**Product:** a small electric quadcopter for first-person-view racing

**Who and why**
- Club pilots who race through gates wearing video goggles and want a ready-built craft that they can repair.
- They bring their own packs and recording camera.

**Performance**
- 210 mm class: nominal diagonal between rotor axes.
- 127 mm three-blade propellers, 5 mm bore.
- 9.5 N of thrust per rotor in full-throttle bursts, from 14.8 V.
- At most 700 g ready to fly.
- Two-minute heats; pack changed without tools.

**Must take**
- Four-cell packs, 1.4 Ah, 65C, 81 x 34 x 27 mm; some makes are 35.5 mm wide. XT60 plug.
- Recording camera, 50 g: case 36 x 17 x 49.8 mm, 23.4 mm lens barrel standing 12 mm ahead of it, controls at the rear. It should look level when the craft flies about 30° nose down.
- Pilot's camera: case 26 mm wide, 25 mm high and 13 mm deep, M2 threads in its sides, 16.6 mm lens reaching 29 mm ahead of them. Tilt adjustable from 15° to 45° up.
- 5.8 GHz video antenna with SMA thread, 88.5 mm long; 2.4 GHz radio control with a low-pack warning.

**Size**
- Fits a 330 x 330 x 155 mm transport bay with propellers and antenna on.

**Use**
- Dry weather, grass and grit.
- No broken structure after a tumble at 10 m/s.

**Business**
- 100 a year, middle price.
- Made by a small model-aircraft workshop. There is no budget for moulds, and it is not equipped to cut carbon fibre or print elastic filament.

## Design

**What the numbers ask for**

Four rotors at 9.5 N lift 38 N. At an estimated 645 g that is 38 / 0.645 = 59 m/s², about six times the weight. I size everything carried for that: the pack, the recording camera and its mount, about 0.26 kg, press down with 15 N. The hard case is the crash. At 10 m/s the craft carries 0.5 x 0.645 x 10² = 32 J.

**Where four 127 mm discs can go**

A low craft puts the blades level with the equipment bay, so the discs must pass beside the body. A square layout with a 210 mm diagonal has 148 mm sides. Its discs would reach within 11 mm of the centreline, and the body needs 17.8 mm at its post sleeves. Raising the discs only brings them to the pack.

I set the axes 130 mm apart fore and aft and 168 mm across, a diagonal of 212 mm. Neighbouring discs on one side clear each other by 3 mm and the body by 2.7 mm.

**Two flat decks**

A printed tub would give free shapes. But carbon fibre is about 28 times as stiff as PETG, so printed arms would need to be three times as thick. Two routed plates on posts win, and leave the bay open for repair. They and the camera's cheeks are bought ready cut, as the workshop cannot cut carbon fibre.

The bottom plate and its arms are one 4 mm carbon-fibre piece. Bolted-on arms could be changed singly, but they add joints and screws at the most loaded place. Each arm is 22 mm wide. Thrust about 65 mm from the root gives 9.5 x 65 / (22 x 4² / 6) = 10.5 MPa. Taking 56 GPa, the tip rises 0.13 mm; a 3 mm plate would bend 2.4 times as much. Phenolic laminate, which the workshop could rout itself, has a seventh of the stiffness. At 100 MPa such an arm would break at 100 x 58.7 / 65 = 90 N, after bending 9 mm and taking only 0.4 J.

The top plate is 2 mm thick. Eight 5 mm aluminium posts hold the decks 30 mm apart. The pilot's camera sets that height: its 25 x 13 mm case sweeps 28.2 mm as it tilts.

**Power for each rotor**

Pushing 9.5 N through a 127 mm disc takes at least 9.5 N x 17.5 m/s = 166 W. If the propeller is 60% efficient, the shaft needs 277 W, or 0.10 N m at an estimated 26,000 rpm. A direct-drive 2205 outrunner gives 4.15 mN m/A x 27 A = 0.11 N m. Its free speed is 2,300 x 14.8 = 34,000 rpm. The margin is thin, and a gearbox would only add mass. Two 3 x 8 x 4 mm bearings carry each rotor.

Four motors at 27 A draw 108 A, while the pack is rated at 1.4 x 65 = 91 A. Full throttle on all four is therefore for short bursts. Steady running is 60 A, which is the XT60's rating.

**Controllers on the arms, boards in the middle**

Each 35 x 19 mm speed controller lies on foam on its arm, under its own propeller. Stacking all four in the bay would lose that air. A sleeve and tape keep out grit but also hold heat.

The power board and flight controller form a 36 mm stack on M3 screws at 30.5 mm. The power board feeds the controllers, measures the pack's current and makes 5 V and 9 V. The flight controller sits on soft rings and senses the pack's voltage, which the receiver sends back to the pilot's radio. A PET sheet closes the plate's window under the stack and shields the boards from the carbon fibre, which conducts. Receiver and video transmitter lie behind.

**Pack and recording camera on top**

A pack slung underneath would take every landing, so it sits on the roof in a printed tray with a 2 mm rubber pad. Tray and saddle are 36 mm wide inside. One hook-and-loop strap holds pack, saddle and camera, and opens by hand.

The recording camera sits in a sleeve above the pack, pointing 31° up. The price is height: about 72 mm above the rotor plane, its 50 g adds 50 / 645 x 72 = 6 mm to the centre of gravity's height over that plane. Four foam strips take up play, and a printed tongue latches behind the case.

**Seeing forward, sending back**

The pilot's camera hangs between two 2 mm laminate cheeks whose tabs stand in both decks. Its M2 screws clamp the tilt. At 0.1 N m each pulls about 250 N; with friction of 0.2 at a 1.5 mm radius it holds 75 N mm. The 12 g camera, its mass at most 15 mm ahead, asks for 0.012 x 59 x 15 = 11 N mm. The lens looks out through an 18 mm notch in the top plate.

The video antenna leans back, 43° above the deck. With the nose 31° down it stands within 16° of upright. A vertical mounting would tip forward by the full 31°.

**Keeping screw clamp off the prints**

At 100 a year without moulds, the fittings are prints. Guards, tail surround, post sleeves, nose bumper, lens brow and tray are TPU, an elastic filament, and are bought ready printed; rigid PETG would crack in a tumble. The camera mount is PETG, as its latch needs a stiff tongue. TPU gives way under a tight screw. The sixteen motor screws and six of the top screws therefore bear on turned aluminium collars, which stand on the laminate and hold 1 mm of print under a flange. The antenna socket's nut is the exception: it clamps the tail print itself and will slacken as that creeps, so it needs a metal collar too, still to be drawn. Sleeves on the posts are 29.8 mm high, so the top plate seats on metal.

Routing leaves round inside corners, so the cheeks' slots have relieved corners for the square tabs. Pad and sheet are laser cut. Motors, propellers, the pilot's camera, radio and plugs are bought.

**Wires**

Each controller gets an 18 AWG pair and a twisted signal pair from the middle, and sends three 20 AWG wires to its motor. The 12 AWG inlet wires rise on the right through a hook on the tray, closed by the strap. The pilot's camera has a loop in its lead for tilting.

**Building and mending**

1. Posts go on the bottom plate, then guards and motors.
2. Power board, speed controllers, flight controller and radio follow.
3. Tail surround, nose bumper, camera with cheeks and post sleeves drop in from above.
4. The top plate closes the bay; brow, tray and pad follow.
5. Pack, camera mount and strap come next, propellers last.

With the pack off, the flight controller is reached through windows in pad, tray and top plate. A broken arm costs the whole bottom plate.

**Check against the brief**

- 210 mm class, 127 mm propellers: met, 212 mm; their 5 mm bore has 0.1 mm of play on the motor's stud.
- 9.5 N per rotor: to be tested; 108 A exceeds the ratings of the pack, 91 A, and of the XT60, 60 A. The power board therefore measures the pack's current, and the flight controller throttles back to 60 A after a burst. How long a burst, if any, pack and plug can stand has to be tested; if none, the buyer must be asked to allow higher-rated ones.
- 700 g: 645 g by estimate; to be weighed. Each further millimetre of bottom plate would add 12.5 cm³ x 1.55 = 19 g.
- Two-minute heat: to be tested. Using 80% of 1.4 Ah allows 34 A on average; a steady 60 A would last 1.1 minutes.
- Pack change without tools: met. The tray has 82 mm of length and takes packs to 35.5 mm wide.
- Recording camera: met with the rigid mount, 31° up; the case has 0.2 mm of play along the lens. The elastic mount's hold is to be tested.
- Tilt of 15° to 45°: met. The lens has 0.7 mm each side in the notch and 0.4 mm above the bumper's chin at 15°.
- Antenna and radio: SMA fit met; range and low-pack warning to be tested.
- Transport bay: met, about 282 x 295 x 137 mm.
- Tumble at 10 m/s: missed. Taking 500 MPa, a carbon arm breaks at 500 x 58.7 / 65 = 450 N, after bending 6 mm and taking only 1.4 J of the craft's 32 J. A thicker plate alone won't do: the 55 g left to 700 g allow 2.8 mm more, and 1.4 x 6.8 / 4 = 2.4 J. The arms need buffers or yielding joints that take up the rest; these have to be worked out, then tumble-tested. The rigid camera mount will crack too. It must be bought in elastic filament, and the recording camera then needs another latch, which has to be worked out.
- Grass and grit: to be tested; the motors have only their bearing shields.
- Price: not costed; the carbon plates and elastic prints cost more than the workshop's own would.

The other weak spot is heat. At sustained high throttle I estimate 5 W lost in each speed controller and a rise of 60 to 75 °C in the propeller's wash. In still air it would burn out. Each controller therefore reports its temperature over its signal pair, so that the flight controller can throttle back all four rotors; it must also cut off a blocked one, which isn't in the model yet. The limits have to be tested in still air.

**Not yet fit to race: current, heat and crashes**

The model that follows has a bottom plate too weak for the tumble and still the rigid camera mount, and the limits on current and heat have yet to be set by test. All of these hold up release: no pilot gets a craft until both limits work and the frame and fittings have survived their tumble.

design.py (build123d, millimetres) builds the pieces and their assembly, and ends with product, the parts list, where each made piece names the folder of its shop programs. Its other words: bodies: what moves as one, the first standing still; joins: how the copies of a body hold; joints: a tree, each at 0 in the pose drawn; holds_by: the pair that keeps a setting, or hand, or load; cables: drawn only; order: each copy with the way it comes from, and how far; show: about six seconds of the product at work; in_place: wound, tied or threaded where it sits; yearly: how many are made in a year; spec: the ratings, loads, sizes and flows of such a product; drives: what moves each axis; tools: tool points with their payload; balances: it walks, flies, swims or balances. Part 1 of 2:

FILE: design.py
"""RD 210 FPV racing quadcopter: +x is forward, +y the craft's left, the guards stand on z = 0."""
from math import cos, hypot, radians, sin, tan

from build123d import *


UP = (Align.CENTER, Align.CENTER, Align.MIN)
DOWN = (Align.CENTER, Align.CENTER, Align.MAX)
SIDES = (-1, 1)  # right, left

# Rotor pattern
MOTOR_X, MOTOR_Y = 65, 84
ARM_SWEEP = 26  # off the cross axis
ROTORS = {  # corner (x, y), turning (+1 anticlockwise from above), where one blade stands
    "front right": (1, -1, 1, 91),
    "rear right": (-1, -1, -1, 4),
    "rear left": (-1, 1, 1, 190),
    "front left": (1, 1, -1, 90),
}

# Frame
PLATE_Z, PLATE_T, TOP_T = 4, 4, 2
POST_D, POST_H, POST_Y = 5, 30, 13.5
POST_X = (-63.5, -27, 27, 68.5)
POST_THREAD, POST_DRILL = 8, 11  # depth from each end
DECK = PLATE_Z + PLATE_T
CEILING = DECK + POST_H
ROOF = CEILING + TOP_T
M3_CLEAR, M3_CORE, M2_CLEAR = 3.2, 2.5, 2.2
M3_AF, LOCK_NUT_H = 5.5, 4
BODY_W, WAIST_W, TOP_W = 34, 51, 35
WAIST_HOLE_Y = 22
TAIL_X, NOSE_X, END_W = -72, 75.5, 12
ARM_W, TIP_D = 22, 26
WAIST_R, ROOT_R = 20, 3
SHAFT_HOLE = 8
MOTOR_CROSS = (16, 19)  # M3 foot of a 22 mm motor
STACK_PITCH = 30.5  # M3 square of a 36 mm board stack
BOTTOM_WINDOWS = [(0, 0, 16, 16), (50, 0, 18, 12)]  # x, y, length, width
TOP_WINDOWS = [(-35, 0, 16, 14), (-12, 0, 20, 20), (12, 0, 20, 20), (34, 0, 14, 14)]
WINDOW_R = 3
TIE_HOLES = [(-64.5, 0), (-51, -6), (-51, 6), (47, -7), (47, 7)]
TIE_HOLE_D = 3
NOTCH_X, NOTCH_W = 53, 18  # the lens looks out through the top plate
CHEEK_FROM, CHEEK_TO = 32, 63.5
TAB_X, TAB_L, TAB_PLAY, TAB_LEAD = 38.5, 7, 0.1, 0.4
RELIEF_R, SLOT_RELIEF_R = 1.1, 0.8  # room for the cutters, so that square corners fit

# Motor 2205, from its mounting face
BELL_D, BASE_D, BASE_T, SEAT_Z, SEAT_D, STUD_L = 27.9, 25.6, 3, 17.2, 11, 14.5
TUBE_D, TUBE_TOP, SHAFT_TOP = 10, 12.6, 24
BEARING_BORE, BEARING_D, BEARING_W, RACE_D = 3, 8, 4, 4.6  # 693 ZZ
BEARING_Z = (1.6, TUBE_TOP - BEARING_W)
STATOR_D, STATOR_H, STATOR_Z, TEETH, TOOTH_W = 22, 5, 5.8, 12, 2.2
AIR_GAP, MAGNETS, MAGNET_H = 0.3, 14, 6
RING_Z, RING_H, RING_BORE = 3.7, 8, 25.8
CAP_TOP, CAP_ROOM, FINS = 16, 13.6, 12
LEAD_OUT, LEAD_Z = 11, 2  # where the phase wires leave the winding

# Propeller 5 x 4, three blades
HUB_D, HUB_H, HUB_BORE, BLADES, BLADE_LAND = 13, 7, 5.1, 3, 0.6
BLADE = [  # radius, leading edge, trailing edge, their heights, thickness
    (4, 4, -4, 4.8, 1.2, 2.2),
    (12, 8.2, -6.3, 5.5, 0.6, 1.8),
    (22, 10.3, -7.1, 6, 0.4, 1.6),
    (34, 11.2, -5.7, 6.1, 0.7, 1.4),
    (46, 10.6, -3.4, 5.9, 1.5, 1.2),
    (54.5, 8.6, -1.7, 5.5, 2.5, 1.1),
    (60, 5.6, -0.8, 5, 3.2, 1),
    (62.8, 1.8, -0.5, 4.3, 3.7, 0.9),
]
CAMBER = 0.03  # of the chord
NUT_AF, NUT_H, NUT_FLANGE = 8, 7, 11.8

# Printed fittings
WALL, PRINT_PLAY = 1.6, 0.2
SLEEVE_D, POST_BORE = 8.6, POST_D + 2 * PRINT_PLAY
SLEEVE_H = POST_H - PRINT_PLAY  # the top plate seats on the posts, not on the prints
COLLAR_D, COLLAR_FLANGE_D, COLLAR_FLANGE, COLLAR_LEAD = 5.4, 7, 0.5, 0.15  # a metal collar takes each screw's clamp past the print
HEAD_SEAT = 1  # print under a collar's flange
COLLAR_H, COLLAR_HOLE, HEAD_BORE = HEAD_SEAT + COLLAR_FLANGE, COLLAR_D + PRINT_PLAY, COLLAR_FLANGE_D + 2 * PRINT_PLAY
GUARD_H, GUARD_FOOT = 9.6, 3.6
GUARD_OUTLINE = [(22.5, 7), (11, 15.5), (-2, 17.4), (-8.5, 20), (-16, 14)]  # along the arm, across it
BAY_Y, BAY_WINDOW = 16.5, (-45, 26.6, 26, 11.2)  # side wall; window's x, z, length, height
FIN_H, FIN_L, NECK_D = 21, 14, 7.4
BUMPER_WALL_H = 10.8
BUMPER_CHEEK = [(70, 16), (80.5, 21), (80.5, 28), (78.5, 35), (74.5, 41), (73.7, 41), (73.7, DECK + SLEEVE_H), (70, DECK + SLEEVE_H)]
CHIN = [(71, 17.2), (72.8, 17.2), (79, 20.4), (79, 21.4), (77.6, 21.4), (71, 18.2)]
BUMPER_CHEEK_Y = (11.5, 15)
BROW_OUTLINE = [(49.5, 7), (59, 14.5), (68, 19), (73.4, 17.4), (73.4, 0)]
BROW_T = 3
BROW_ARCH = [(50, 6, 3.4), (56, 10.5, 7.8), (62, 12.5, 13.4), (73, 13, 20)]  # x, half width, height
BROW_RIM = [(61.5, 14.5), (73.4, 1.2)]  # x, height
PACK_ROOM, RIM_LEAD = 36, 0.6  # tray and saddle take any make of pack, to 35.5 wide
TRAY_FROM, TRAY_TO, TRAY_W, TRAY_H, TRAY_FLOOR = -46, 43.5, PACK_ROOM + 2 * WALL, 10, 3
TRAY_LIP = 4.4  # behind the pack
TRAY_WINDOWS = [(21, 18, 26), (62, 15, 15)]  # pairs: pitch, length, width
HOOK_FROM, HOOK_TO, HOOK_OUT, HOOK_T = -13.5, 7, 30.8, 2.4

# Pack, strap and plugs
PACK_L, PACK_W, PACK_H, PACK_X, PACK_R, CELLS = 81, 34, 27, 0.5, 3.5, 4
PAD_T = 2  # keeps the pack off the screws' heads
PACK_Z = ROOF + TRAY_FLOOR + PAD_T
PACK_TOP = PACK_Z + PACK_H
STRAP_X, STRAP_W, STRAP_T = -1, 20, 1.4
STRAP_LAP = 36  # hooks on loops down the left side
RING_BAR = 3
RING_BARS = [(-22.4, 73.2), (-14, 80.6)]  # y, z of the ring's two cross bars
XT60_W, XT60_T, XT60_L, XT60_PITCH, XT60_PIN = 16, 8, 16, 7.2, 3.5
XT60_GRIP = (9, 4, 0.4)  # hollow for the fingers: width, length, depth
INLET_AT, INLET_LEAN = (-3.6, -27.4, 56.5), (9, -4, 0)
PLUG_AT, PLUG_LEAN, PLUG_BODY, PLUG_NOSE = (-124.5, -32, 29.5), (-125, 210, -8), 10, 7.5
TIE_AT, TIE_TURN, BUNDLE_D = (-70, -15.5, 78.4), (150, 20, 16), 10.2
BALANCE_AT, BALANCE_TURN = (-83, -7.5, 80), (10, -10, -18)

# Recording camera in its sleeve: z runs along the lens from the rear face, x points down to the pack
HD_TILT, HD_AT = 31, (-44.5, 0, 88.2)
HD_W, HD_H, HD_L, HD_BARREL, HD_NOSE = 36, 17, 52, 23.4, 64
HD_R, HD_LEAD = 3, 0.8  # the case's corners and front edge
BARB, BARB_H = 0.8, 2
TONGUE_L, TONGUE_W, TONGUE_SLIT, TONGUE_TIP, TONGUE_ROOT = 34, 8, 0.8, 2.4, 4.6  # latch in the left wall, for a rigid print
LIFT_TAB, LIFT_LIP = 6, 4.5  # the tab stays between the crush tubes
LINER_T, LINER_L, LINER_SQUEEZE = 1, 40, 0.3  # foam in the four corners grips as a stretched sleeve does
HD_START = BARB_H + PRINT_PLAY  # room for the barb to close
RIB_Y, RIB_X, RIB_D, RIB_BORE, RIB_BLEND, SLEEVE_L = 20, 11, 8.6, 5.2, 1.6, 54.5
HOOD_D, HOOD_END, HOOD_BORE, HOOD_FLARE, HOOD_BEAD = 31, 68.7, 21, 11, 1.4
SADDLE_TO, SADDLE_T, SKIRT_H, SKIRT_CORNER, WEDGE_TO, WEDGE_W = 21, 2, 12, 5, -15, 32
SADDLE_VEE = 3  # under the strap's pull its sloping corners centre the pack, whatever its width

# Nose camera
EYE_AT, EYE_TILT, EYE_RANGE = (50, 0, DECK + POST_H / 2), 32, (15, 45)
EYE_W, EYE_H, EYE_DEPTH, LENS_D, LENS_L = 26, 25, 13, 16.6, 29
EYE_THREAD = 6.5  # brass inserts; two M2 screws clamp the cheeks to the case at 0.1 N m
LEAD_TIE_X, LEAD_TIE_Y, TIE_W, TIE_T = 29, 3.6, 2.5, 1  # holds the camera's lead to the deck

# Video antenna and receiver aerials
ANTENNA_AT, ANTENNA_RISE = (-76.7, 0, 33.8), 43
CAP_D, CAP_H, CAP_AT, NECK_AT, BOOT_TO, STEM_D = 34, 13, 75.5, 65.5, 29, 5
CAP_RIM, CAP_DISH = 1.4, 0.8
SMA_D, SMA_AF, SMA_NUT, SMA_HOLE, SMA_FLANGE = 6.35, 8, 8, 6.7, 2  # 1/4-36 SMA bulkhead
SMA_BOSS_D = 13  # its hexagon pocket keeps the socket from turning
BRACKET_AT, BRACKET_T = -4.5, 3
AERIAL_AT, AERIAL_RISE, AERIAL_SPLAY = (-73, 12.5, 35), 56, 12
AERIAL_D, AERIAL_TIP, AERIAL_L, AERIAL_SLEEVE, SOCKET_DEPTH = 3, 2.4, 54, 22, 5.5

# Boards
BOARD, BOARD_T, BOARD_R = 36, 1.6, 2.5
SHEET_T, SPACER_H, SOFT_RING, SOFT_GAP = 0.5, 6, 1, 0.8
POWER_Z = DECK + SHEET_T + SPACER_H
CONTROL_Z = POWER_Z + BOARD_T + SPACER_H + SOFT_GAP
ESC_L, ESC_W, ESC_T, ESC_AT, FOAM_T = 35, 19, 1.2, -46, 1
ESC_UNDER, SHRINK_T, SHRINK_LAP, SHRINK_GRIP = 1.2, 0.3, 0.5, 0.04  # parts under the board; its sleeve's wall, lap past each end and grip across
ESC_Z = DECK + FOAM_T + SHRINK_T + ESC_UNDER
ESC_PAD_X, ESC_SUPPLY_Y, ESC_SIGNAL_Y, ESC_PHASE_Y = 14.8, 5.6, 1, 5.8  # flat pads on top: no wire end stands out below
INLET_PADS = {"plus": (2.8, -14), "minus": (-3.8, -14)}
FEED_PAD = (9.4, 15.4)  # plus pads lie on the sides, minus pads on the ends
INLET_HOLE, FEED_HOLE = 3.8, 2  # plated, for the heavy wires
EDGE_PAD, PAD_PITCH = 16.4, 2.4
LINK_X, SIGNAL_Y = 3, 8.8
RADIO_PADS = [(k - 1.5) * PAD_PITCH for k in range(4)]  # 5 V, ground, commands in, telemetry out
WRAP_T = 0.5
WRAP = [(-64, 15), (-56, 15), (-48, 15), (-41, 15), (-34, 15), (-28, 14.4), (-24, 12.8), (-20, 11.8)]  # along the arm, height
RADIO_X, RX_SIZE, VTX_SIZE, VTX_Z, SHIELD_SEAM = -45, (24, 16, 4), (24, 20, 1.2), 16, 4.4

POSTS = [(x, s * POST_Y) for x in POST_X for s in SIDES]
STACK = [(a * STACK_PITCH / 2, b * STACK_PITCH / 2) for a in SIDES for b in SIDES]
CHEEK_Y = EYE_W / 2 + TOP_T / 2
FOOT = [(MOTOR_CROSS[k % 2] / 2 * cos(radians(45 + 90 * k)), MOTOR_CROSS[k % 2] / 2 * sin(radians(45 + 90 * k))) for k in range(4)]

# Places. On an arm, x runs outward through the motor's axis.
ARMS = {name: Location((a * MOTOR_X, b * MOTOR_Y, 0), (0, 0, b * (90 - a * ARM_SWEEP))) for name, (a, b, _, _) in ROTORS.items()}
MOTORS = {name: arm * Pos(0, 0, DECK) for name, arm in ARMS.items()}
BELLS = {name: Location((a * MOTOR_X, b * MOTOR_Y, DECK), (0, 0, blade)) for name, (a, b, _, blade) in ROTORS.items()}
HD = Location(HD_AT, (0, 90 - HD_TILT, 0))
EYE = Location(EYE_AT, (0, -EYE_TILT, 0))
ANTENNA = Location(ANTENNA_AT, (0, ANTENNA_RISE - 90, 0))
AERIALS = [Pos(AERIAL_AT[0], s * AERIAL_AT[1], AERIAL_AT[2]) * Rot(0, 0, -s * AERIAL_SPLAY) * Rot(0, AERIAL_RISE - 90, 0) for s in SIDES]
INLET = Location(INLET_AT, INLET_LEAN)
PLUG = Pos(PLUG_AT) * Rot(0, 0, PLUG_LEAN[2]) * Rot(0, PLUG_LEAN[1], 0) * Rot(0, 0, PLUG_LEAN[0])
LINERS = [Location((a * (HD_H / 2 - HD_R), b * (HD_W / 2 - HD_R), 0), (0, 0, 90 * k)) for k, (a, b) in enumerate(((1, 1), (-1, 1), (-1, -1), (1, -1)))]
BALANCE = Location(BALANCE_AT, BALANCE_TURN)
TIE = Pos(TIE_AT) * Rot(0, 0, TIE_TURN[2]) * Rot(0, TIE_TURN[1], 0) * Rot(TIE_TURN[0], 0, 0)


def both_sides(half):
    """A closed outline from its left half."""
    return half + [(x, -y) for x, y in reversed(half) if y]


def spot(place, x, y, z=0):
    return (place * Pos(x, y, z)).position


# ---------------------------------------------------------------- frame

def deck_outline(width):
    return both_sides([(TAIL_X, END_W / 2), (POST_X[0] - 3.5, width / 2), (POST_X[3] + 3, width / 2), (NOSE_X, END_W / 2)])[::-1]


def tab_slots():
    with BuildSketch() as slots:
        with Locations([(TAB_X, s * CHEEK_Y) for s in SIDES]):
            Rectangle(TAB_L + TAB_PLAY, TOP_T + TAB_PLAY)
            with GridLocations(TAB_L + TAB_PLAY - 2 * SLOT_RELIEF_R, TOP_T + TAB_PLAY, 2, 2):
                Circle(SLOT_RELIEF_R)
    return slots.sketch


def make_bottom_plate():
    with BuildPart() as plate:
        with BuildSketch() as plan:
            Polygon(*deck_outline(BODY_W), align=None)
            fillet(plan.vertices(), 4)
            Rectangle(2 * POST_X[2] + 10, WAIST_W)
            with Locations(*ARMS.values()):
                Rectangle(80, ARM_W, align=(Align.MAX, Align.CENTER))
                Circle(TIP_D / 2)
            fillet([v for v in plan.vertices() if abs(abs(v.Y) - WAIST_W / 2) < 0.01], WAIST_R)
            fillet([v for v in plan.vertices() if abs(abs(v.Y) - BODY_W / 2) < 0.01 and abs(v.X) < 55], ROOT_R)
            fillet([v for v in plan.vertices() if abs(v.Y) > MOTOR_Y - TIP_D], ROOT_R)
            with Locations(*ARMS.values()):
                Circle(SHAFT_HOLE / 2, mode=Mode.SUBTRACT)
                with PolarLocations(sum(MOTOR_CROSS) / 4, 4, 45):  # slots take either spacing of the cross
                    SlotCenterToCenter((MOTOR_CROSS[1] - MOTOR_CROSS[0]) / 2, M3_CLEAR, mode=Mode.SUBTRACT)
            with Locations(*POSTS, *STACK):
                Circle(M3_CLEAR / 2, mode=Mode.SUBTRACT)
            with Locations([(x, s * y) for x, y in ((LEAD_TIE_X, LEAD_TIE_Y), (0, WAIST_HOLE_Y)) for s in SIDES]):
                Circle(M3_CLEAR / 2, mode=Mode.SUBTRACT)
            for x, y, length, width in BOTTOM_WINDOWS:
                with Locations((x, y)):
                    RectangleRounded(length, width, WINDOW_R, mode=Mode.SUBTRACT)
            add(tab_slots(), mode=Mode.SUBTRACT)
        extrude(amount=PLATE_T)
    return plate.part


def make_top_plate():
    with BuildPart() as plate:
        with BuildSketch() as plan:
            Polygon(*deck_outline(TOP_W), align=None)
            with Locations((NOTCH_X, 0)):
                SlotOverall(60, NOTCH_W, align=(Align.MIN, Align.CENTER), mode=Mode.SUBTRACT)
            with Locations((POST_X[3] + 5, 0)):
                Rectangle(10, TOP_W, align=(Align.MIN, Align.CENTER), mode=Mode.SUBTRACT)
            fillet(plan.vertices().filter_by(lambda v: v.X < 0), 4)
            fillet(plan.vertices().filter_by(lambda v: v.X > POST_X[3]), 1.5)
            with Locations(*POSTS):
                Circle(M3_CLEAR / 2, mode=Mode.SUBTRACT)
            with Locations(*TIE_HOLES):
                Circle(TIE_HOLE_D / 2, mode=Mode.SUBTRACT)
            for x, y, length, width in TOP_WINDOWS:
                with Locations((x, y)):
                    RectangleRounded(length, width, WINDOW_R, mode=Mode.SUBTRACT)
            add(tab_slots(), mode=Mode.SUBTRACT)
        extrude(amount=TOP_T)
    return plate.part


def make_camera_cheek():
    """Lies flat here: x as in the craft, y up from the deck."""
    with BuildPart() as cheek:
        with BuildSketch() as plan:
            with Locations((CHEEK_FROM, 0)):
                Rectangle(CHEEK_TO - CHEEK_FROM, POST_H, align=(Align.MIN, Align.MIN))
            with Locations((TAB_X, 0.2 - PLATE_T)):
                Rectangle(TAB_L, PLATE_T + POST_H + TOP_T - 0.4, align=(Align.CENTER, Align.MIN))
            chamfer([v for v in plan.vertices() if not -1 < v.Y < POST_H + 1], TAB_LEAD)
            with Locations([(TAB_X + s * (TAB_L / 2 + RELIEF_R), y) for s in SIDES for y in (0, POST_H)]):
                Circle(RELIEF_R, mode=Mode.SUBTRACT)  # lets the shoulders seat
            with Locations((EYE_AT[0], EYE_AT[2] - DECK)):
                Circle(M2_CLEAR / 2, mode=Mode.SUBTRACT)
        extrude(amount=TOP_T)
    return cheek.part


def make_post():
    point = M3_CORE / 2 / tan(radians(59))
    with BuildPart() as post:
        Cylinder(POST_D / 2, POST_H, align=UP)
        chamfer(post.edges().filter_by(GeomType.CIRCLE), 0.2)
        for end in (Plane.XY, Plane((0, 0, POST_H), z_dir=(0, 0, -1))):
            with Locations(end):
                Cylinder(1.5, POST_THREAD, align=UP, mode=Mode.SUBTRACT)  # M3
                Cylinder(M3_CORE / 2, POST_DRILL, align=UP, mode=Mode.SUBTRACT)
            with Locations(end.offset(POST_DRILL)):
                Cone(M3_CORE / 2, 0, point, align=UP, mode=Mode.SUBTRACT)
    return post.part


def make_screw_collar():
    """Stands on the plate, z = 0; its flange holds the print, and the screw's head bears on metal."""
    with BuildPart() as collar:
        Cylinder(COLLAR_D / 2, HEAD_SEAT, align=UP)
        chamfer(collar.edges().sort_by(Axis.Z)[0], COLLAR_LEAD)
        with Locations((0, 0, HEAD_SEAT)):
            Cylinder(COLLAR_FLANGE_D / 2, COLLAR_FLANGE, align=UP)
        Cylinder(M3_CLEAR / 2, COLLAR_H, align=UP, mode=Mode.SUBTRACT)
    return collar.part


# ---------------------------------------------------------------- propellers

def blade_edges(row):
    """Underside and back of one section, from the trailing to the leading edge."""
    _, lead, trail, z_lead, z_trail, thick = row
    y, z = (lead + trail) / 2, (z_lead + z_trail) / 2 + CAMBER * (lead - trail)
    return [(trail, z_trail), (y, z), (lead, z_lead)], [(trail, z_trail + BLADE_LAND), (y, z + thick), (lead, z_lead + BLADE_LAND)]


def make_propeller_ccw():
    with BuildPart() as blade:
        for row in BLADE:
            under, back = blade_edges(row)
            with BuildSketch(Plane.YZ.offset(row[0])):
                with BuildLine():
                    Spline(*under)
                    Line(under[2], back[2])
                    Spline(*back[::-1])
                    Line(back[0], under[0])
                make_face()
        loft()
    with BuildPart() as propeller:
        Cylinder(HUB_D / 2, HUB_H, align=UP)
        with PolarLocations(0, BLADES):
            add(blade.part)
        Cylinder(HUB_BORE / 2, HUB_H, align=UP, mode=Mode.SUBTRACT)  # 5 mm motor shaft
    return propeller.part


def make_propeller_cw():
    with BuildPart() as propeller:
        add(make_propeller_ccw())
        mirror(about=Plane.XZ, mode=Mode.REPLACE)
    return propeller.part


# ---------------------------------------------------------------- printed fittings

def guard_plan(inset):
    with BuildSketch() as plan:
        Polygon(*both_sides(GUARD_OUTLINE), align=None)
        if inset:
            offset(amount=-inset, kind=Kind.INTERSECTION)
        fillet(plan.vertices(), 4.5 - inset)
    return plan.sketch


def make_motor_guard():
    with BuildPart() as guard:
        loft([Pos(0, 0, z) * guard_plan(inset) for z, inset in ((0, GUARD_FOOT), (GUARD_FOOT, 0), (GUARD_H - 1, 0), (GUARD_H, 1))], ruled=True)
        with BuildSketch(Plane.XY.offset(PLATE_Z)):  # the arm's tip lies in here
            Circle(TIP_D / 2 + PRINT_PLAY)
            Rectangle(TIP_D, ARM_W + 2 * PRINT_PLAY, align=(Align.MAX, Align.CENTER))
            fillet([v for v in vertices() if -TIP_D / 2 < v.X < 0], ROOT_R)
        extrude(amount=GUARD_H, mode=Mode.SUBTRACT)
        Cylinder(SHAFT_HOLE / 2 - 1, PLATE_Z, align=UP, mode=Mode.SUBTRACT)
        with Locations(*FOOT):
            Cylinder(COLLAR_HOLE / 2, PLATE_Z, align=UP, mode=Mode.SUBTRACT)
            Cylinder(HEAD_BORE / 2, PLATE_Z - HEAD_SEAT, align=UP, mode=Mode.SUBTRACT)
    return guard.part


def make_tail_surround():
    corners = [(x, y, DECK) for x, y in POSTS[:4]]
    x, z, length, height = BAY_WINDOW
    with BuildPart() as tail:
        with BuildSketch(Plane.XY.offset(DECK)):
            with Locations([((POST_X[0] + POST_X[1]) / 2, s * (BAY_Y - WALL / 2)) for s in SIDES]):
                Rectangle(POST_X[1] - POST_X[0], WALL)
        extrude(amount=SLEEVE_H)
        with BuildSketch(Plane.XZ):
            with Locations((x, z)):
                RectangleRounded(length, height, 2)
        extrude(amount=BAY_Y, both=True, mode=Mode.SUBTRACT)
        with Locations(*corners):
            Cylinder(SLEEVE_D / 2, SLEEVE_H, align=UP)
        with Locations((POST_X[0] - 2, 0, DECK)):
            Box(WALL, 2 * POST_Y - 4, 6, align=UP)  # low rear wall
        with Locations((POST_X[0] - 3.5, 0, DECK + SLEEVE_H)):
            Box(5, 2 * POST_Y, 3, align=DOWN)  # the bar that carries the bracket
        with BuildSketch(Plane(ANTENNA).offset(BRACKET_AT)) as bracket:
            Polygon((7, -POST_Y), (7, POST_Y), (0, POST_Y - 1), (-7, 4), (-7, -4), (0, 1 - POST_Y), align=None)
            Circle(SMA_HOLE / 2, mode=Mode.SUBTRACT)
        extrude(amount=-BRACKET_T)
        with BuildSketch(Plane(ANTENNA).offset(BRACKET_AT - BRACKET_T)):
            Circle(SMA_BOSS_D / 2)
            RegularPolygon((SMA_AF + PRINT_PLAY) / 2, 6, major_radius=False, mode=Mode.SUBTRACT)
        extrude(amount=-SMA_FLANGE)
        with Locations(*AERIALS):
            Cylinder(AERIAL_D / 2 + 2, SOCKET_DEPTH + 6, align=DOWN)
            Cylinder(AERIAL_D / 2 + 0.1, SOCKET_DEPTH, align=DOWN, mode=Mode.SUBTRACT)
        for s, aerial in zip(SIDES, AERIALS):  # the aerial wire's way into the bay
            with Locations(Plane(spot(aerial, 0, 0, -SOCKET_DEPTH + 0.5), z_dir=aerial_way(s))):
                Cylinder(1, 12, align=UP, mode=Mode.SUBTRACT)
        with Locations(*corners):
            Cylinder(POST_BORE / 2, POST_H, align=UP, mode=Mode.SUBTRACT)
    return tail.part


def aerial_way(side):
    return Vector(0.35, -side * 0.65, -0.7).normalized()


def make_post_sleeve_right():
    with BuildPart() as sleeve:
        Cylinder(NECK_D / 2, SLEEVE_H, align=UP)
        Cylinder(SLEEVE_D / 2, FIN_H, align=UP)
        chamfer(sleeve.edges().filter_by(GeomType.CIRCLE).group_by(Axis.Z)[1].sort_by(SortBy.RADIUS)[-1], 0.4)
        with BuildSketch(Plane.XZ.offset(CHEEK_Y + TOP_T / 2 + PRINT_PLAY - POST_Y)):  # the fin lies against the cheek
            with BuildLine():
                Polyline((2, FIN_H), (2, 0), (FIN_L, 0), (FIN_L, 6))
                ThreePointArc((FIN_L, 6), (FIN_L - 3.5, 14), (4, FIN_H))
                Line((4, FIN_H), (2, FIN_H))
            make_face()
        extrude(amount=WALL)
        Cylinder(POST_BORE / 2, POST_H, align=UP, mode=Mode.SUBTRACT)
    return sleeve.part


def make_post_sleeve_left():
    with BuildPart() as sleeve:
        add(make_post_sleeve_right())
        mirror(about=Plane.XZ, mode=Mode.REPLACE)
    return sleeve.part


def make_nose_bumper():
    corners = [(x, y, DECK) for x, y in POSTS[6:]]
    with BuildPart() as bumper:
        with Locations(*corners):
            Cylinder(SLEEVE_D / 2, SLEEVE_H, align=UP)
        with BuildSketch(Plane.XY.offset(DECK)):
            with BuildLine():
                Polyline(*[(x, y) for x, y in both_sides([(POST_X[3] + 2.5, POST_Y), (NOSE_X - 1.5, END_W / 2)])])
                offset(amount=1)
            make_face()
        extrude(amount=BUMPER_WALL_H)
        for y in (BUMPER_CHEEK_Y[1], -BUMPER_CHEEK_Y[0]):
            with BuildSketch(Plane.XZ.offset(-y)) as cheek:
                Polygon(*BUMPER_CHEEK, align=None)
                fillet(cheek.vertices().filter_by(lambda v: v.X > NOSE_X), 2)
            extrude(amount=BUMPER_CHEEK_Y[1] - BUMPER_CHEEK_Y[0])
        with BuildSketch(Plane.XZ):  # the chin joins the cheeks under the lens
            Polygon(*CHIN, align=None)
        extrude(amount=BUMPER_CHEEK_Y[0], both=True)
        with Locations(*corners):
            Cylinder(POST_BORE / 2, POST_H, align=UP, mode=Mode.SUBTRACT)
    return bumper.part


def make_lens_brow():
    """Stands on the top plate, z = 0."""
    (x0, z0), (x1, z1) = BROW_RIM
    with BuildPart() as brow:
        for x, half, height in BROW_ARCH:
            with BuildSketch(Plane.YZ.offset(x)):
                with BuildLine():
                    Spline((-half, 1), (-0.6 * half, 0.72 * height), (0, height), (0.6 * half, 0.72 * height), (half, 1))
                    Line((half, 1), (-half, 1))
                make_face()
        loft()
        with BuildSketch() as flange:
            Polygon(*both_sides(BROW_OUTLINE)[::-1], align=None)
            fillet(flange.vertices(), 3)
        extrude(amount=BROW_T)
        with BuildSketch(Plane.XZ):  # the rim leans back
            Polygon((x1, z1), (x1 + 5, z1), (x1 + 5, 25), (x0, 25), (x0, z0), align=None)
        extrude(amount=TOP_W, both=True, mode=Mode.SUBTRACT)
        with BuildSketch(Plane(Location((EYE_AT[0], 0, EYE_AT[2] - ROOF), (0, 90 - EYE_RANGE[1], 0)))):  # room for the lens, tilted right up
            Ellipse(LENS_D / 2 + 3, NOTCH_W / 2)
            Rectangle(LENS_D, NOTCH_W, align=(Align.MIN, Align.CENTER))
        extrude(amount=45, mode=Mode.SUBTRACT)
        with Locations(*POSTS[6:]):
            Cylinder(COLLAR_HOLE / 2, BROW_T, align=UP, mode=Mode.SUBTRACT)
        with Locations([(x, y, HEAD_SEAT) for x, y in POSTS[6:]]):
            Cylinder(HEAD_BORE / 2, 15, align=UP, mode=Mode.SUBTRACT)
    return brow.part


def make_battery_tray():
    """Stands on the top plate, z = 0; open to the rear."""
    with BuildPart() as tray:
        with BuildSketch() as plan:
            with Locations((TRAY_FROM, 0)):
                Rectangle(TRAY_TO - TRAY_FROM, TRAY_W, align=(Align.MIN, Align.CENTER))
            fillet(plan.vertices().group_by(Axis.X)[-1], 2)
        extrude(amount=TRAY_H)
        with Locations((TRAY_TO - 2, 0, TRAY_FLOOR)):
            Box(TRAY_TO - TRAY_FROM, PACK_ROOM, TRAY_H, align=(Align.MAX, Align.CENTER, Align.MIN), mode=Mode.SUBTRACT)
        chamfer([e for e in tray.edges().group_by(Axis.Z)[-1] if TRAY_FROM + 1 < e.center().X < TRAY_TO - 1 and abs(e.center().Y) < PACK_ROOM / 2 + 0.1], RIM_LEAD)
        with Locations((PACK_X - PACK_L / 2 - 0.5, 0, TRAY_FLOOR)):
            Box(WALL, TRAY_W, TRAY_LIP, align=(Align.MAX, Align.CENTER, Align.MIN))
        with BuildSketch():  # the hook round the inlet's wires; the strap runs behind it and closes it
            with BuildLine():
                y = HOOK_T / 2 - HOOK_OUT
                FilletPolyline((HOOK_FROM, -0.2 - TRAY_W / 2), (HOOK_FROM, -23.5), (HOOK_FROM + 5, y), (HOOK_TO - 1, y), (HOOK_TO - 1, -23.8), radius=3)
                offset(amount=HOOK_T / 2)
            make_face()
        extrude(amount=TRAY_H)
        with BuildSketch():
            for pitch, length, width in TRAY_WINDOWS:
                with GridLocations(pitch, 0, 2, 1):
                    RectangleRounded(length, width, WINDOW_R)
        extrude(amount=TRAY_FLOOR, mode=Mode.SUBTRACT)
        with Locations(*POSTS[2:6]):
            Cylinder(COLLAR_HOLE / 2, TRAY_FLOOR, align=UP, mode=Mode.SUBTRACT)
        with Locations([(x, y, HEAD_SEAT) for x, y in POSTS[2:6]]):
            Cylinder(HEAD_BORE / 2, TRAY_FLOOR - HEAD_SEAT, align=UP, mode=Mode.SUBTRACT)
    return tray.part


def make_battery_pad():
    """Notched round the four screws, and open over the flight controller, so that it stays in the tray at a repair."""
    pitch, length, width = TRAY_WINDOWS[0]
    with BuildPart() as grip:
        with BuildSketch():
            with Locations((PACK_X, 0)):
                RectangleRounded(PACK_L - 6, PACK_ROOM - 1, WINDOW_R)
            with Locations([(x, y / POST_Y * (POST_Y + HEAD_BORE / 2)) for x, y in POSTS[2:6]]):
                SlotCenterToCenter(HEAD_BORE, HEAD_BORE + 2 * PRINT_PLAY, rotation=90, mode=Mode.SUBTRACT)
            with GridLocations(pitch, 0, 2, 1):
                RectangleRounded(length, width, WINDOW_R, mode=Mode.SUBTRACT)
        extrude(amount=PAD_T)
    return grip.part


def hd_section(grow):
    """Across the recording camera: a flat case with a barrel along its middle."""
    with BuildSketch() as section:
        RectangleRounded(HD_H + 2 * grow, HD_W + 2 * grow, HD_R + grow)
        Circle(HD_BARREL / 2 + grow)
    return section.sketch


def liner_section():
    """A quarter ring about the middle of the camera's corner."""
    with BuildSketch() as section:
        Circle(HD_R - LINER_SQUEEZE + LINER_T)
        Circle(HD_R - LINER_SQUEEZE, mode=Mode.SUBTRACT)
        Rectangle(2 * HD_R, 2 * HD_R, align=(Align.MIN, Align.MIN), mode=Mode.INTERSECT)
    return section.sketch


def make_camera_mount():
    """Saddle and sleeve in one, standing on the sleeve's rear face."""
    outer = PRINT_PLAY + WALL
    barrel = HD_BARREL / 2 + outer
    with BuildPart() as saddle:  # in the craft's own axes
        with BuildSketch(Plane.YZ.offset(SADDLE_TO)) as section:
            with Locations((0, PACK_TOP + SADDLE_T)):
                Rectangle(TRAY_W, SKIRT_H + SADDLE_T, align=(Align.CENTER, Align.MAX))
            fillet(section.vertices().group_by(Axis.Y)[-1], 4)
            with Locations((0, PACK_TOP)):
                Rectangle(PACK_ROOM, PACK_H, align=(Align.CENTER, Align.MAX), mode=Mode.SUBTRACT)
            chamfer(section.vertices().filter_by(lambda v: abs(v.Y - PACK_TOP) < 0.01), SADDLE_VEE)
            chamfer(section.vertices().group_by(Axis.Y)[0].filter_by(lambda v: abs(v.X) < TRAY_W / 2 - WALL / 2), RIM_LEAD)
        extrude(amount=HD_AT[0] - SADDLE_TO)
        with BuildSketch(Plane.XZ):  # the skirts' front corners are cut off
            foot = PACK_TOP - SKIRT_H
            Polygon((SADDLE_TO - SKIRT_CORNER, foot), (SADDLE_TO, foot), (SADDLE_TO, foot + SKIRT_CORNER), align=None)
        extrude(amount=TRAY_W, both=True, mode=Mode.SUBTRACT)
        for y in (TRAY_W / 2, WALL - TRAY_W / 2):  # ears keep the strap from slipping off
            with BuildSketch(Plane.XZ.offset(-y)):
                Polygon((SADDLE_TO - 9, PACK_TOP - 2), (SADDLE_TO, PACK_TOP - 2), (SADDLE_TO, PACK_TOP + 7), (SADDLE_TO - 1, PACK_TOP + 7), align=None)
            extrude(amount=WALL)
        with BuildSketch(Plane.XZ):
            heel, toe = spot(HD, HD_H / 2, 0, 0), spot(HD, HD_H / 2, 0, 29)
            Polygon((heel.X, heel.Z), (heel.X, PACK_TOP + 1), (WEDGE_TO, PACK_TOP + 1), (toe.X, toe.Z), align=None)
        extrude(amount=WEDGE_W / 2, both=True)
    with BuildPart() as mount:
        add(HD.inverse() * saddle.part)
        split(bisect_by=Plane.XY)
        with BuildSketch() as shell:
            Rectangle(HD_H + 2 * outer, HD_W + 2 * outer)
            Circle(barrel)
            with Locations([Location((a * RIB_X, b * RIB_Y, 0), (0, 0, -b * (90 + 45 * a))) for a in SIDES for b in SIDES]):  # crush tubes at the corners, blended into the walls
                Circle(RIB_D / 2)
            fillet([v for v in shell.vertices() if abs(hypot(abs(v.X) - RIB_X, abs(v.Y) - RIB_Y) - RIB_D / 2) < 0.01], RIB_BLEND)
        extrude(amount=SLEEVE_L)
        with BuildSketch(Plane.XY.offset(SLEEVE_L)):  # shoulders run in to the hood
            Rectangle(HD_H + 2 * outer - 2, HD_W + 2 * outer)
        with BuildSketch(Plane.XY.offset(HD_NOSE - 0.5)):
            Rectangle(4, 2 * barrel - 1)
        loft()
        Cylinder(barrel, HD_NOSE, align=UP)
        with BuildSketch(Plane.XZ):  # the hood flares round the lens, to a beaded rim
            root, bead = HOOD_END - HOOD_FLARE, HOOD_END - HOOD_BEAD
            Polygon((0, root), (barrel, root), (HOOD_D / 2 - 0.6, bead - 0.6), (HOOD_D / 2, bead), (HOOD_D / 2, HOOD_END), (HOOD_D / 2 - WALL, HOOD_END),
                    (HOOD_BORE / 2, HD_NOSE + 1.6), (0, HD_NOSE + 1.6), align=None)
        revolve(axis=Axis.Z)
        extrude(hd_section(PRINT_PLAY), amount=HD_L, mode=Mode.SUBTRACT)
        Cylinder(HD_BARREL / 2 + PRINT_PLAY, HD_NOSE, align=UP, mode=Mode.SUBTRACT)
        with Locations((0, 0, HD_NOSE)):
            Cone(HD_BARREL / 2 + PRINT_PLAY, HOOD_BORE / 2, 1.6, align=UP, mode=Mode.SUBTRACT)
        with BuildSketch(Plane.XY.offset(HD_L)):
            Rectangle(HD_H - 6, HD_W + 2 * PRINT_PLAY)
        with BuildSketch(Plane.XY.offset(HD_L + 8)):
            Rectangle(3, HD_BARREL - 1)
        loft(mode=Mode.SUBTRACT)
        with GridLocations(2 * RIB_X, 2 * RIB_Y, 2, 2):
            Cylinder(RIB_BORE / 2, SLEEVE_L, align=UP, mode=Mode.SUBTRACT)
        with BuildSketch():  # beds for the liners
            with Locations(*LINERS):
                add(liner_section())
        extrude(amount=HD_L, mode=Mode.SUBTRACT)
        inside, tip = HD_W / 2 + PRINT_PLAY, HD_W / 2 - BARB
        with BuildSketch(Plane.XZ.offset(-HD_W / 2)):  # two slits free the latch's tongue
            with GridLocations(TONGUE_W + TONGUE_SLIT, 0, 2, 1):
                SlotOverall(2 * TONGUE_L, TONGUE_SLIT, rotation=90)
        extrude(amount=-RIB_D / 2, mode=Mode.SUBTRACT)
        with BuildSketch(Plane.YZ):  # it tapers from its root; its barb closes behind the camera, and a fingernail lifts it by the tab's lip
            Polygon((inside, 0), (inside + TONGUE_TIP, 0), (inside + TONGUE_ROOT, TONGUE_L), (inside + WALL, HD_L), (inside, HD_L), align=None)
            Polygon((inside, 0), (inside + LIFT_TAB, 0), (inside + LIFT_TAB, BARB_H), (tip, BARB_H), (tip, BARB_H - 0.2), align=None)
            with Locations((inside + LIFT_TAB, 0)):
                Rectangle(WALL, LIFT_LIP, align=(Align.MAX, Align.MIN))
        extrude(amount=TONGUE_W / 2, both=True)
    return mount.part


# ---------------------------------------------------------------- boards

def stack_plate(thickness, wire_holes=()):
    with BuildPart() as plate:
        with BuildSketch():
            RectangleRounded(BOARD, BOARD, BOARD_R)
            with Locations(*STACK):
                Circle(M3_CLEAR / 2, mode=Mode.SUBTRACT)
            for d, places in wire_holes:
                with Locations(*places):
                    Circle(d / 2, mode=Mode.SUBTRACT)
        extrude(amount=thickness)
    return plate.part


def make_insulator():
    return stack_plate(SHEET_T)


def make_power_board():
    feeds = [(a * x, b * y) for a in SIDES for b in SIDES for x, y in (FEED_PAD, FEED_PAD[::-1])]
    return stack_plate(BOARD_T, [(INLET_HOLE, INLET_PADS.values()), (FEED_HOLE, feeds)])


def make_flight_controller():
    return stack_plate(BOARD_T)


def make_speed_controller():
    with BuildPart() as board:
        with BuildSketch():
            RectangleRounded(ESC_L, ESC_W, 1)
        extrude(amount=ESC_T)
    return board.part


def shrink_section(room, grow):
    """Tight on the board's edges, over the parts below and the room that wires and parts take above."""
    w = (ESC_W - SHRINK_GRIP) / 2 + grow
    with BuildSketch() as section:
        Polygon(*[(y, z) for z, y in both_sides([(-ESC_UNDER - grow, w - 1), (-grow / 2, w), (ESC_T + grow / 2, w), (ESC_T + room + grow, w - 1.6)])][::-1], align=None)
    return section.sketch


def make_controller_sleeve():
    """Shrunk over the board and its soldered wires; z = 0 is the board's underside."""
    end = ESC_L / 2 + SHRINK_LAP
    rows = [(-end, FEED_WIRE), (ESC_PAD_X - 3, FEED_WIRE), (end, PHASE_WIRE)]
    with BuildPart() as sleeve:
        loft([Plane.YZ.offset(x) * shrink_section(room, SHRINK_T) for x, room in rows], ruled=True)
        loft([Plane.YZ.offset(x) * shrink_section(room, 0) for x, room in rows], ruled=True, mode=Mode.SUBTRACT)
    return sleeve.part


# ---------------------------------------------------------------- motor, bought as a unit

def make_motor_base():
    with BuildPart() as base:
        with BuildSketch(Plane.XZ):
            Polygon((0, 0), (BASE_D / 2, 0), (BASE_D / 2, 2), (BELL_D / 2, 2.2), (BELL_D / 2, RING_Z - 0.3), (BASE_D / 2 - 0.4, RING_Z - 0.3), (BASE_D / 2 - 0.4, BASE_T),
                    (TUBE_D / 2 + 0.8, BASE_T), (TUBE_D / 2 + 0.8, STATOR_Z), (TUBE_D / 2, STATOR_Z), (TUBE_D / 2, TUBE_TOP), (0, TUBE_TOP), align=None)
        revolve(axis=Axis.Z)
        Cylinder(BEARING_D / 2 - 0.6, TUBE_TOP, align=UP, mode=Mode.SUBTRACT)
        Cylinder(BEARING_D / 2, BEARING_Z[0] + BEARING_W, align=UP, mode=Mode.SUBTRACT)
        with Locations((0, 0, BEARING_Z[1])):
            Cylinder(BEARING_D / 2, BEARING_W, align=UP, mode=Mode.SUBTRACT)
        with Locations(*FOOT):
            Cylinder(1.5, BASE_T, align=UP, mode=Mode.SUBTRACT)  # M3
        with BuildSketch():  # air windows
            with PolarLocations(9.2, 4):
                RectangleRounded(4.6, 6.8, 1.2)
        extrude(amount=BASE_T, mode=Mode.SUBTRACT)
        with Locations((-LEAD_OUT - 1, 0, 0.8)):
            Box(6, 6.8, BASE_T, align=UP, mode=Mode.SUBTRACT)  # the wires leave toward the arm
    return base.part


def make_motor_stator():
    with BuildPart() as stator:
        with BuildSketch(Plane.XY.offset(STATOR_Z)):
            Circle(STATOR_D / 2)
            Circle(STATOR_D / 2 - 0.8, mode=Mode.SUBTRACT)
            with PolarLocations(STATOR_D / 2, TEETH, 180 / TEETH):
                Rectangle(3, 1.2, mode=Mode.SUBTRACT)
            with PolarLocations(8.3, TEETH):
                Rectangle(4.4, TOOTH_W)
            Circle(TUBE_D / 2 + 1.4)
            Circle(TUBE_D / 2, mode=Mode.SUBTRACT)
        extrude(amount=STATOR_H)
    return stator.part


def make_motor_winding():
    with BuildPart() as coil:
        for radius, turns in ((6.6, 0.55), (10, 1.3)):
            with BuildSketch(Plane.YZ.offset(radius)):
                RectangleRounded(TOOTH_W + 2 * turns, STATOR_H + 2 * turns + 0.6, 1.2)
        loft()
        Box(2 * STATOR_D, TOOTH_W, STATOR_H, mode=Mode.SUBTRACT)
    with BuildPart() as winding:
        with Locations((0, 0, STATOR_Z + STATOR_H / 2)):
            with PolarLocations(0, TEETH):
                add(coil.part)
        with BuildSketch(Plane.XY.offset(STATOR_Z - 1.8)):  # the links between the coils
            Circle(8.6)
            Circle(7.4, mode=Mode.SUBTRACT)
        extrude(amount=1.2)
        with Locations((-LEAD_OUT, 0, LEAD_Z - 1)):
            Box(3, 6, 3.4, align=(Align.MIN, Align.CENTER, Align.MIN))  # the three ends, sleeved
    return winding.part


def ring(outside, bore, height):
    with BuildPart() as piece:
        with BuildSketch():
            Circle(outside / 2)
            Circle(bore / 2, mode=Mode.SUBTRACT)
        extrude(amount=height)
    return piece.part


def make_motor_bearing_outer():
    return ring(BEARING_D, RACE_D + 0.1, BEARING_W)


def make_motor_bearing_inner():
    return ring(RACE_D, BEARING_BORE, BEARING_W)


def make_motor_ring():
    return ring(BELL_D, RING_BORE, RING_H)


def make_motor_magnets():
    with BuildPart() as magnets:
        with BuildSketch(Plane.XY.offset(STATOR_Z + (STATOR_H - MAGNET_H) / 2)):
            Circle(RING_BORE / 2)
            Circle(STATOR_D / 2 + AIR_GAP, mode=Mode.SUBTRACT)
            with PolarLocations(RING_BORE / 2 - 1.3, MAGNETS):
                Rectangle(2, 1.1, mode=Mode.SUBTRACT)  # epoxy joins them at the back
        extrude(amount=MAGNET_H)
    return magnets.part


def make_motor_cap():
    rim, top = RING_Z + RING_H, SEAT_Z + STUD_L
    with BuildPart() as cap:
        with BuildSketch(Plane.XZ):
            Polygon((BEARING_BORE / 2, TUBE_TOP), (RACE_D / 2, TUBE_TOP), (4, CAP_ROOM), (RING_BORE / 2 - 0.6, CAP_ROOM), (RING_BORE / 2 - 0.6, rim), (BELL_D / 2, rim),
                    (BELL_D / 2, CAP_TOP - 1), (BELL_D / 2 - 1, CAP_TOP), (SEAT_D / 2, CAP_TOP), (SEAT_D / 2, SEAT_Z),
                    (2.5, SEAT_Z), (2.5, top - 0.5), (2, top), (0, top), (0, SHAFT_TOP), (BEARING_BORE / 2, SHAFT_TOP), align=None)  # M5 stud
        revolve(axis=Axis.Z)
        with BuildSketch(Plane.XY.offset(rim + 1)):  # notches between the cooling fins
            with PolarLocations(BELL_D / 2 - 1, FINS):
                RectangleRounded(7, 3.8, 1.2)
        extrude(amount=5, mode=Mode.SUBTRACT)
    return cap.part


def make_motor_shaft():
    with BuildPart() as shaft:
        with BuildSketch(Plane.XZ):
            r = BEARING_BORE / 2
            Polygon((0, 0.1), (r, 0.1), (r, 0.55), (1.15, 0.55), (1.15, 1.2), (r, 1.2), (r, SHAFT_TOP - 0.3), (r - 0.3, SHAFT_TOP), (0, SHAFT_TOP), align=None)
        revolve(axis=Axis.Z)
    return shaft.part


def make_motor_washer():
    return ring(RACE_D, BEARING_BORE, 0.4)


def make_motor_clip():
    with BuildPart() as clip:
        with BuildSketch():
            Circle(3)
            Circle(1.15, mode=Mode.SUBTRACT)
            Polygon((0, -0.7), (3.5, -1.6), (3.5, 1.6), (0, 0.7), align=None, mode=Mode.SUBTRACT)
        extrude(amount=0.6)
    return clip.part


# ---------------------------------------------------------------- screws, nuts and spacers

def hexagon(across, height, bore):
    with BuildPart() as nut:
        with BuildSketch():
            RegularPolygon(across / 2, 6, major_radius=False)
            Circle(bore / 2, mode=Mode.SUBTRACT)
        extrude(amount=height)
    return nut.part


def socket_screw(d, length, head_d, head_h, key, button):
    with BuildPart() as screw:
        with BuildSketch(Plane.XZ):
            with BuildLine():
                edge = 0.25 if button else 0.9 * head_h
                crown = (key * 0.65 if button else head_d / 2 - 0.1 * head_h, head_h)
                Polyline(crown, (0, head_h), (0, -length), (0.38 * d, -length), (d / 2, 0.12 * d - length), (d / 2, 0), (head_d / 2, 0), (head_d / 2, edge))
                RadiusArc((head_d / 2, edge), crown, -head_d / 2)
            make_face()
        revolve(axis=Axis.Z)
        with BuildSketch(Plane.XY.offset(head_h)):
            RegularPolygon(key / 2, 6, major_radius=False)
        extrude(amount=-0.55 * head_h, mode=Mode.SUBTRACT)
    return screw.part


def make_motor_screw():
    return socket_screw(3, 8, 5.7, 1.65, 2, True)


def make_bottom_screw():
    return socket_screw(3, 10, 5.7, 1.65, 2, True)


def make_top_screw():
    return socket_screw(3, 8, 5.7, 1.65, 2, True)


def make_tail_screw():
    return socket_screw(3, 8, 5.5, 3, 2.5, False)


def make_stack_screw():
    return socket_screw(3, 25, 5.7, 1.65, 2, True)


def make_camera_screw():
    return socket_screw(2, 8, 3.8, 2, 1.5, False)


def make_stack_nut():
    with BuildPart() as nut:
        add(hexagon(M3_AF, LOCK_NUT_H - 1.1, 3))
        add(ring(M3_AF - 0.3, 3, LOCK_NUT_H))
    return nut.part


def make_stack_spacer():
    return hexagon(M3_AF, SPACER_H, 3)


def make_soft_ring():
    with BuildPart() as soft:
        Torus(1.5 + SOFT_RING / 2, SOFT_RING / 2)
    return soft.part


def make_propeller_nut():
    with BuildPart() as nut:
        add(hexagon(NUT_AF, NUT_H - 2, 5))
        with BuildSketch(Plane.XZ):
            Polygon((2.5, 0), (NUT_FLANGE / 2, 0), (NUT_FLANGE / 2, 0.9), (NUT_AF / 2 - 0.1, 1.9), (NUT_AF / 2 - 0.3, NUT_H - 0.6), (NUT_AF / 2 - 0.8, NUT_H), (2.5, NUT_H), align=None)
        revolve(axis=Axis.Z)
    return nut.part


# ---------------------------------------------------------------- pack, strap and plugs

def make_pack_sleeve():
    with BuildPart() as sleeve:
        Box(PACK_L, PACK_W, PACK_H, align=UP)
        fillet(sleeve.edges(), PACK_R)
        with Locations((1, 0, PACK_H / 2)):
            Box(PACK_L - 6, PACK_W - 3, PACK_H - 3, mode=Mode.SUBTRACT)
        with BuildSketch(Plane((PACK_L / 2, 0, PACK_H / 2), x_dir=(0, 1, 0), z_dir=(1, 0, 0))):  # the shrink sleeve leaves the end open
            RectangleRounded(PACK_W - 9, PACK_H - 9, 3)
        extrude(amount=-3, mode=Mode.SUBTRACT)
    return sleeve.part


def make_pack_cells():
    thick = (PACK_H - 3) / CELLS
    with BuildPart() as cells:
        with BuildSketch(Plane.YZ):
            with GridLocations(0, thick, 1, CELLS):
                RectangleRounded(PACK_W - 3, thick, 2)
        extrude(amount=PACK_L / 2 - 3, both=True)
    return cells.part

def make_strap():
    """Sewn round one bar of its ring, led round the pack and the top plate, and laid back on itself over the other."""
    (y1, z1), (y2, z2) = RING_BARS
    top, half, eye = PACK_TOP + SADDLE_T, TRAY_W / 2, RING_BAR / 2 + STRAP_T
    with BuildPart() as strap:
        with BuildSketch(Plane.YZ):
            with Locations((0, (CEILING + top) / 2)):
                RectangleRounded(TRAY_W + 2 * STRAP_T, top - CEILING + 2 * STRAP_T, 3.4)
            Polygon((y1 - eye, z1), (-half - STRAP_T, z1 - 22), (-half, z1 - 22), (-half, z1), align=None)
            with BuildLine():
                Polyline((y2 + 0.6, z2 + eye - 0.1), (y2, z2 - eye), (y2 + 7, top), (half - 1, top), (half, top + 2 * STRAP_T))
                RadiusArc((half, top + 2 * STRAP_T), (y2 + 0.6, z2 + eye - 0.1), -110)
            make_face()
            with Locations((half + 2 * STRAP_T, top + 2 * STRAP_T)):
                RectangleRounded(10, STRAP_LAP, 3.4, align=(Align.MAX, Align.MAX))
            with BuildLine():  # air under the returning end
                Polyline((y2 + 2, z2 + eye - STRAP_T - 0.2), (y2 + 2, z2 - eye + 0.5), (y2 + 7.4, top + STRAP_T), (half - 1, top + STRAP_T))
                RadiusArc((half - 1, top + STRAP_T), (y2 + 2, z2 + eye - STRAP_T - 0.2), -110)
            make_face(mode=Mode.SUBTRACT)
            Polygon((-half - 3, z1), (-half, z1 - 3), (y2 + 7, top), (y2, z2 - eye), (-half - 3, z2 - eye), align=None, mode=Mode.SUBTRACT)
            with Locations(*RING_BARS):
                Circle(eye)
                Circle(RING_BAR / 2, mode=Mode.SUBTRACT)
            with BuildSketch(mode=Mode.SUBTRACT) as room:
                Polygon((-TOP_W / 2, CEILING), (TOP_W / 2, CEILING), (half, ROOF), (half, top), (-half, top), (-half, ROOF), align=None)
                fillet(room.vertices().group_by(Axis.Y)[-1], 4)
        extrude(amount=STRAP_W / 2, both=True)
    return strap.part


def make_strap_ring():
    (y1, z1), (y2, z2) = RING_BARS
    with BuildPart() as buckle:
        with BuildSketch(Plane.YZ):
            SlotCenterPoint(((y1 + y2) / 2, (z1 + z2) / 2), (y2, z2), RING_BAR + 1)
        extrude(amount=STRAP_W / 2 + RING_BAR + 0.3, both=True)
        fillet(buckle.faces().filter_by(Axis.X).edges(), 1.2)
        Box(STRAP_W + 0.6, 200, 200, mode=Mode.SUBTRACT)
        with BuildSketch(Plane.YZ):
            with Locations(*RING_BARS):
                Circle(RING_BAR / 2)
        extrude(amount=STRAP_W / 2 + 1, both=True)
    return buckle.part


def xt60_section(grow):
    """XT60: the minus end, at -x, is bevelled, so that it mates one way only."""
    w, t = XT60_W / 2 + grow, XT60_T / 2 + grow
    with BuildSketch() as section:
        Polygon((w, -t), (w, t), (2.4 - w, t), (-w, t - 2.4), (-w, 2.4 - t), (2.4 - w, -t), align=None)
        fillet(section.vertices(), 0.8)
    return section.sketch


def xt60_body(length):
    width, long, depth = XT60_GRIP
    with BuildPart() as body:
        extrude(xt60_section(0), amount=length)
        with Locations([(0.8, s * XT60_T / 2, long) for s in SIDES]):
            Box(width, 2 * depth, long, mode=Mode.SUBTRACT)
    return body.part


def make_inlet_plug():
    with BuildPart() as plug:
        add(xt60_body(XT60_L))
        extrude(Pos(0, 0, XT60_L - 8) * xt60_section(-1), amount=8, mode=Mode.SUBTRACT)
        with GridLocations(XT60_PITCH, 0, 2, 1):
            Cylinder(XT60_PIN / 2, XT60_L, align=UP, mode=Mode.SUBTRACT)
    return plug.part


def make_inlet_pin():
    with BuildPart() as pin:
        Cylinder(XT60_PIN / 2, XT60_L - 0.5, align=UP)
        with Locations((0, 0, XT60_L)):
            Cylinder(1.1, 6, align=DOWN, mode=Mode.SUBTRACT)
    return pin.part


def make_pack_plug():
    with BuildPart() as plug:
        add(xt60_body(PLUG_BODY))
        extrude(xt60_section(-1.1), amount=PLUG_BODY + PLUG_NOSE)
        with Locations((0, 0, PLUG_BODY + PLUG_NOSE)):
            with GridLocations(XT60_PITCH, 0, 2, 1):
                Cylinder(XT60_PIN / 2, 8, align=DOWN, mode=Mode.SUBTRACT)
    return plug.part


def make_balance_plug():
    with BuildPart() as plug:  # JST XH, five ways at 2.5 mm; the wires enter at +x
        Box(7.5, 14.8, 4)
        with Locations((0, 0, 2.3)):
            with GridLocations(0, 8, 1, 2):
                Box(7.5, 1, 0.8)
        with Locations((-2.5, 0, 0.8)):
            with GridLocations(0, 2.5, 1, 5):
                Box(3, 1.3, 3, mode=Mode.SUBTRACT)
    return plug.part


def make_cable_tie():
    """The bundle runs along x."""
    with BuildPart() as tie:
        with BuildSketch(Plane.YZ):
            Circle(BUNDLE_D / 2 + TIE_T)
            Circle(BUNDLE_D / 2, mode=Mode.SUBTRACT)
        extrude(amount=TIE_W / 2, both=True)
        with Locations((0, 0, -BUNDLE_D / 2 - 2)):
            Box(4.7, 5, 3.6)
        fillet(tie.faces().sort_by(Axis.Z)[0].edges(), 0.8)
    return tie.part


def make_lead_tie():
    """Through two holes of the bottom plate and over the camera's lead; z = 0 is the plate's underside."""
    with BuildPart() as tie:
        with BuildSketch(Plane.YZ):
            with Locations((0, (PLATE_T + THIN_WIRE) / 2)):
                RectangleRounded(2 * LEAD_TIE_Y + TIE_T, PLATE_T + THIN_WIRE + 2 * TIE_T, TIE_T)
                Rectangle(2 * LEAD_TIE_Y - TIE_T, PLATE_T + THIN_WIRE, mode=Mode.SUBTRACT)
        extrude(amount=TIE_W / 2, both=True)
        with Locations((0, LEAD_TIE_Y - TIE_T / 2, PLATE_T)):
            Box(4.7, 5, 3.6, align=(Align.CENTER, Align.MIN, Align.MIN))
    return tie.part


def wrap_section(height, grow):
    w = ARM_W / 2 + grow
    with BuildSketch() as section:
        Polygon((-w, PLATE_Z - grow), (w, PLATE_Z - grow), (w, DECK + 1), (w - 1.6, height + grow), (1.6 - w, height + grow), (-w, DECK + 1), align=None)
        fillet(section.vertices().group_by(Axis.Y)[-1], 2)
    return section.sketch


def make_arm_wrap():
    with BuildPart() as wrap:
        for (u0, h0), (u1, h1) in zip(WRAP, WRAP[1:]):  # each turn laps over the one before
            loft([Plane.YZ.offset(u0) * wrap_section(h0 - WRAP_T, WRAP_T + 0.3), Plane.YZ.offset(u1) * wrap_section(h1 - WRAP_T, WRAP_T)])
        loft([Plane.YZ.offset(u) * wrap_section(h - WRAP_T, 0) for u, h in WRAP], ruled=True, mode=Mode.SUBTRACT)
    return wrap.part


def pad(length, width, height):
    with BuildPart() as foam:
        Box(length, width, height, align=UP)
    return foam.part


def make_arm_foam():
    return pad(ESC_L, ESC_W - 2, FOAM_T)


def make_camera_liner():
    """At its free thickness, laid into its corner."""
    with BuildPart() as liner:
        extrude(liner_section(), amount=LINER_L)
    return liner.part


def make_receiver_foam():
    return pad(RX_SIZE[0] - 4, RX_SIZE[1] - 2, 1)


def make_transmitter_foam():
    return pad(RX_SIZE[0] - 4, RX_SIZE[1] - 2, VTX_Z - DECK - 1 - RX_SIZE[2])


# ---------------------------------------------------------------- cameras and radio

def make_hd_camera():
    with BuildPart() as camera:
        with BuildSketch(Plane.XY.offset(HD_START)):
            RectangleRounded(HD_H, HD_W, HD_R)
        extrude(amount=HD_L - HD_START)
        chamfer(camera.edges().group_by(Axis.Z)[-1], HD_LEAD)
        with Locations((0, 0, HD_START)):
            Cylinder(HD_BARREL / 2, HD_NOSE - HD_START, align=UP)
        with Locations((0, 0, HD_NOSE)):
            Cylinder(HOOD_BORE / 2 - 0.3, 1.8, align=UP)
        with Locations((0, 0, HD_NOSE + 1.8)):
            Cylinder(7.5, 1.8, align=DOWN, mode=Mode.SUBTRACT)
        with Locations((0, -11, HD_START), (0, 11, HD_START)):
            Box(3, 9, 4, align=UP, mode=Mode.SUBTRACT)  # card slot and USB socket
        with Locations((-6, 0, HD_START), (6, 0, HD_START)):
            Cylinder(2.5, 0.8, align=DOWN)  # power and record buttons, at the sleeve's open end
        with Locations((0, 0, HD_START)):
            Cylinder(1, 0.4, align=DOWN)  # status light
    return camera.part


def lens_glass(d):
    with BuildPart() as glass:
        with BuildSketch(Plane.XZ):
            with BuildLine():
                Polyline((0, 2.4), (0, 0), (d / 2, 0), (d / 2, 1))
                TangentArc((0, 2.4), (d / 2, 1), tangent=(1, 0))
            make_face()
        revolve(axis=Axis.Z)
    return glass.part


def make_hd_lens():
    return lens_glass(15)


def make_nose_lens():
    return lens_glass(LENS_D - 4)


def make_nose_camera():
    """Looks along +x from its pivot."""
    with BuildPart() as camera:
        Box(EYE_DEPTH, EYE_W, EYE_H)
        fillet(camera.edges().filter_by(Axis.X), 2)
        with BuildSketch():
            Polygon((0, 0), (LENS_L - 2.4, 0), (LENS_L - 2.4, LENS_D / 2 - 2), (LENS_L, LENS_D / 2 - 2), (LENS_L, LENS_D / 2), (LENS_L - 6, LENS_D / 2), (LENS_L - 7, 6),
                    (14, 6), (14, 7.5), (0, 7.5), align=None)  # M12 lens in its holder
        revolve(axis=Axis.X)
        for s in SIDES:
            with Locations(Plane((0, s * EYE_W / 2, 0), z_dir=(0, -s, 0))):
                Cylinder(1, EYE_THREAD, align=UP, mode=Mode.SUBTRACT)  # M2
        with Locations((-EYE_DEPTH / 2 - 1, 0, 6)):
            Box(2, 8, 3.4)  # three-way socket
    return camera.part


def make_receiver():
    with BuildPart() as receiver:
        Box(*RX_SIZE, align=UP)
        fillet(receiver.edges().filter_by(Axis.X), 1)
    return receiver.part
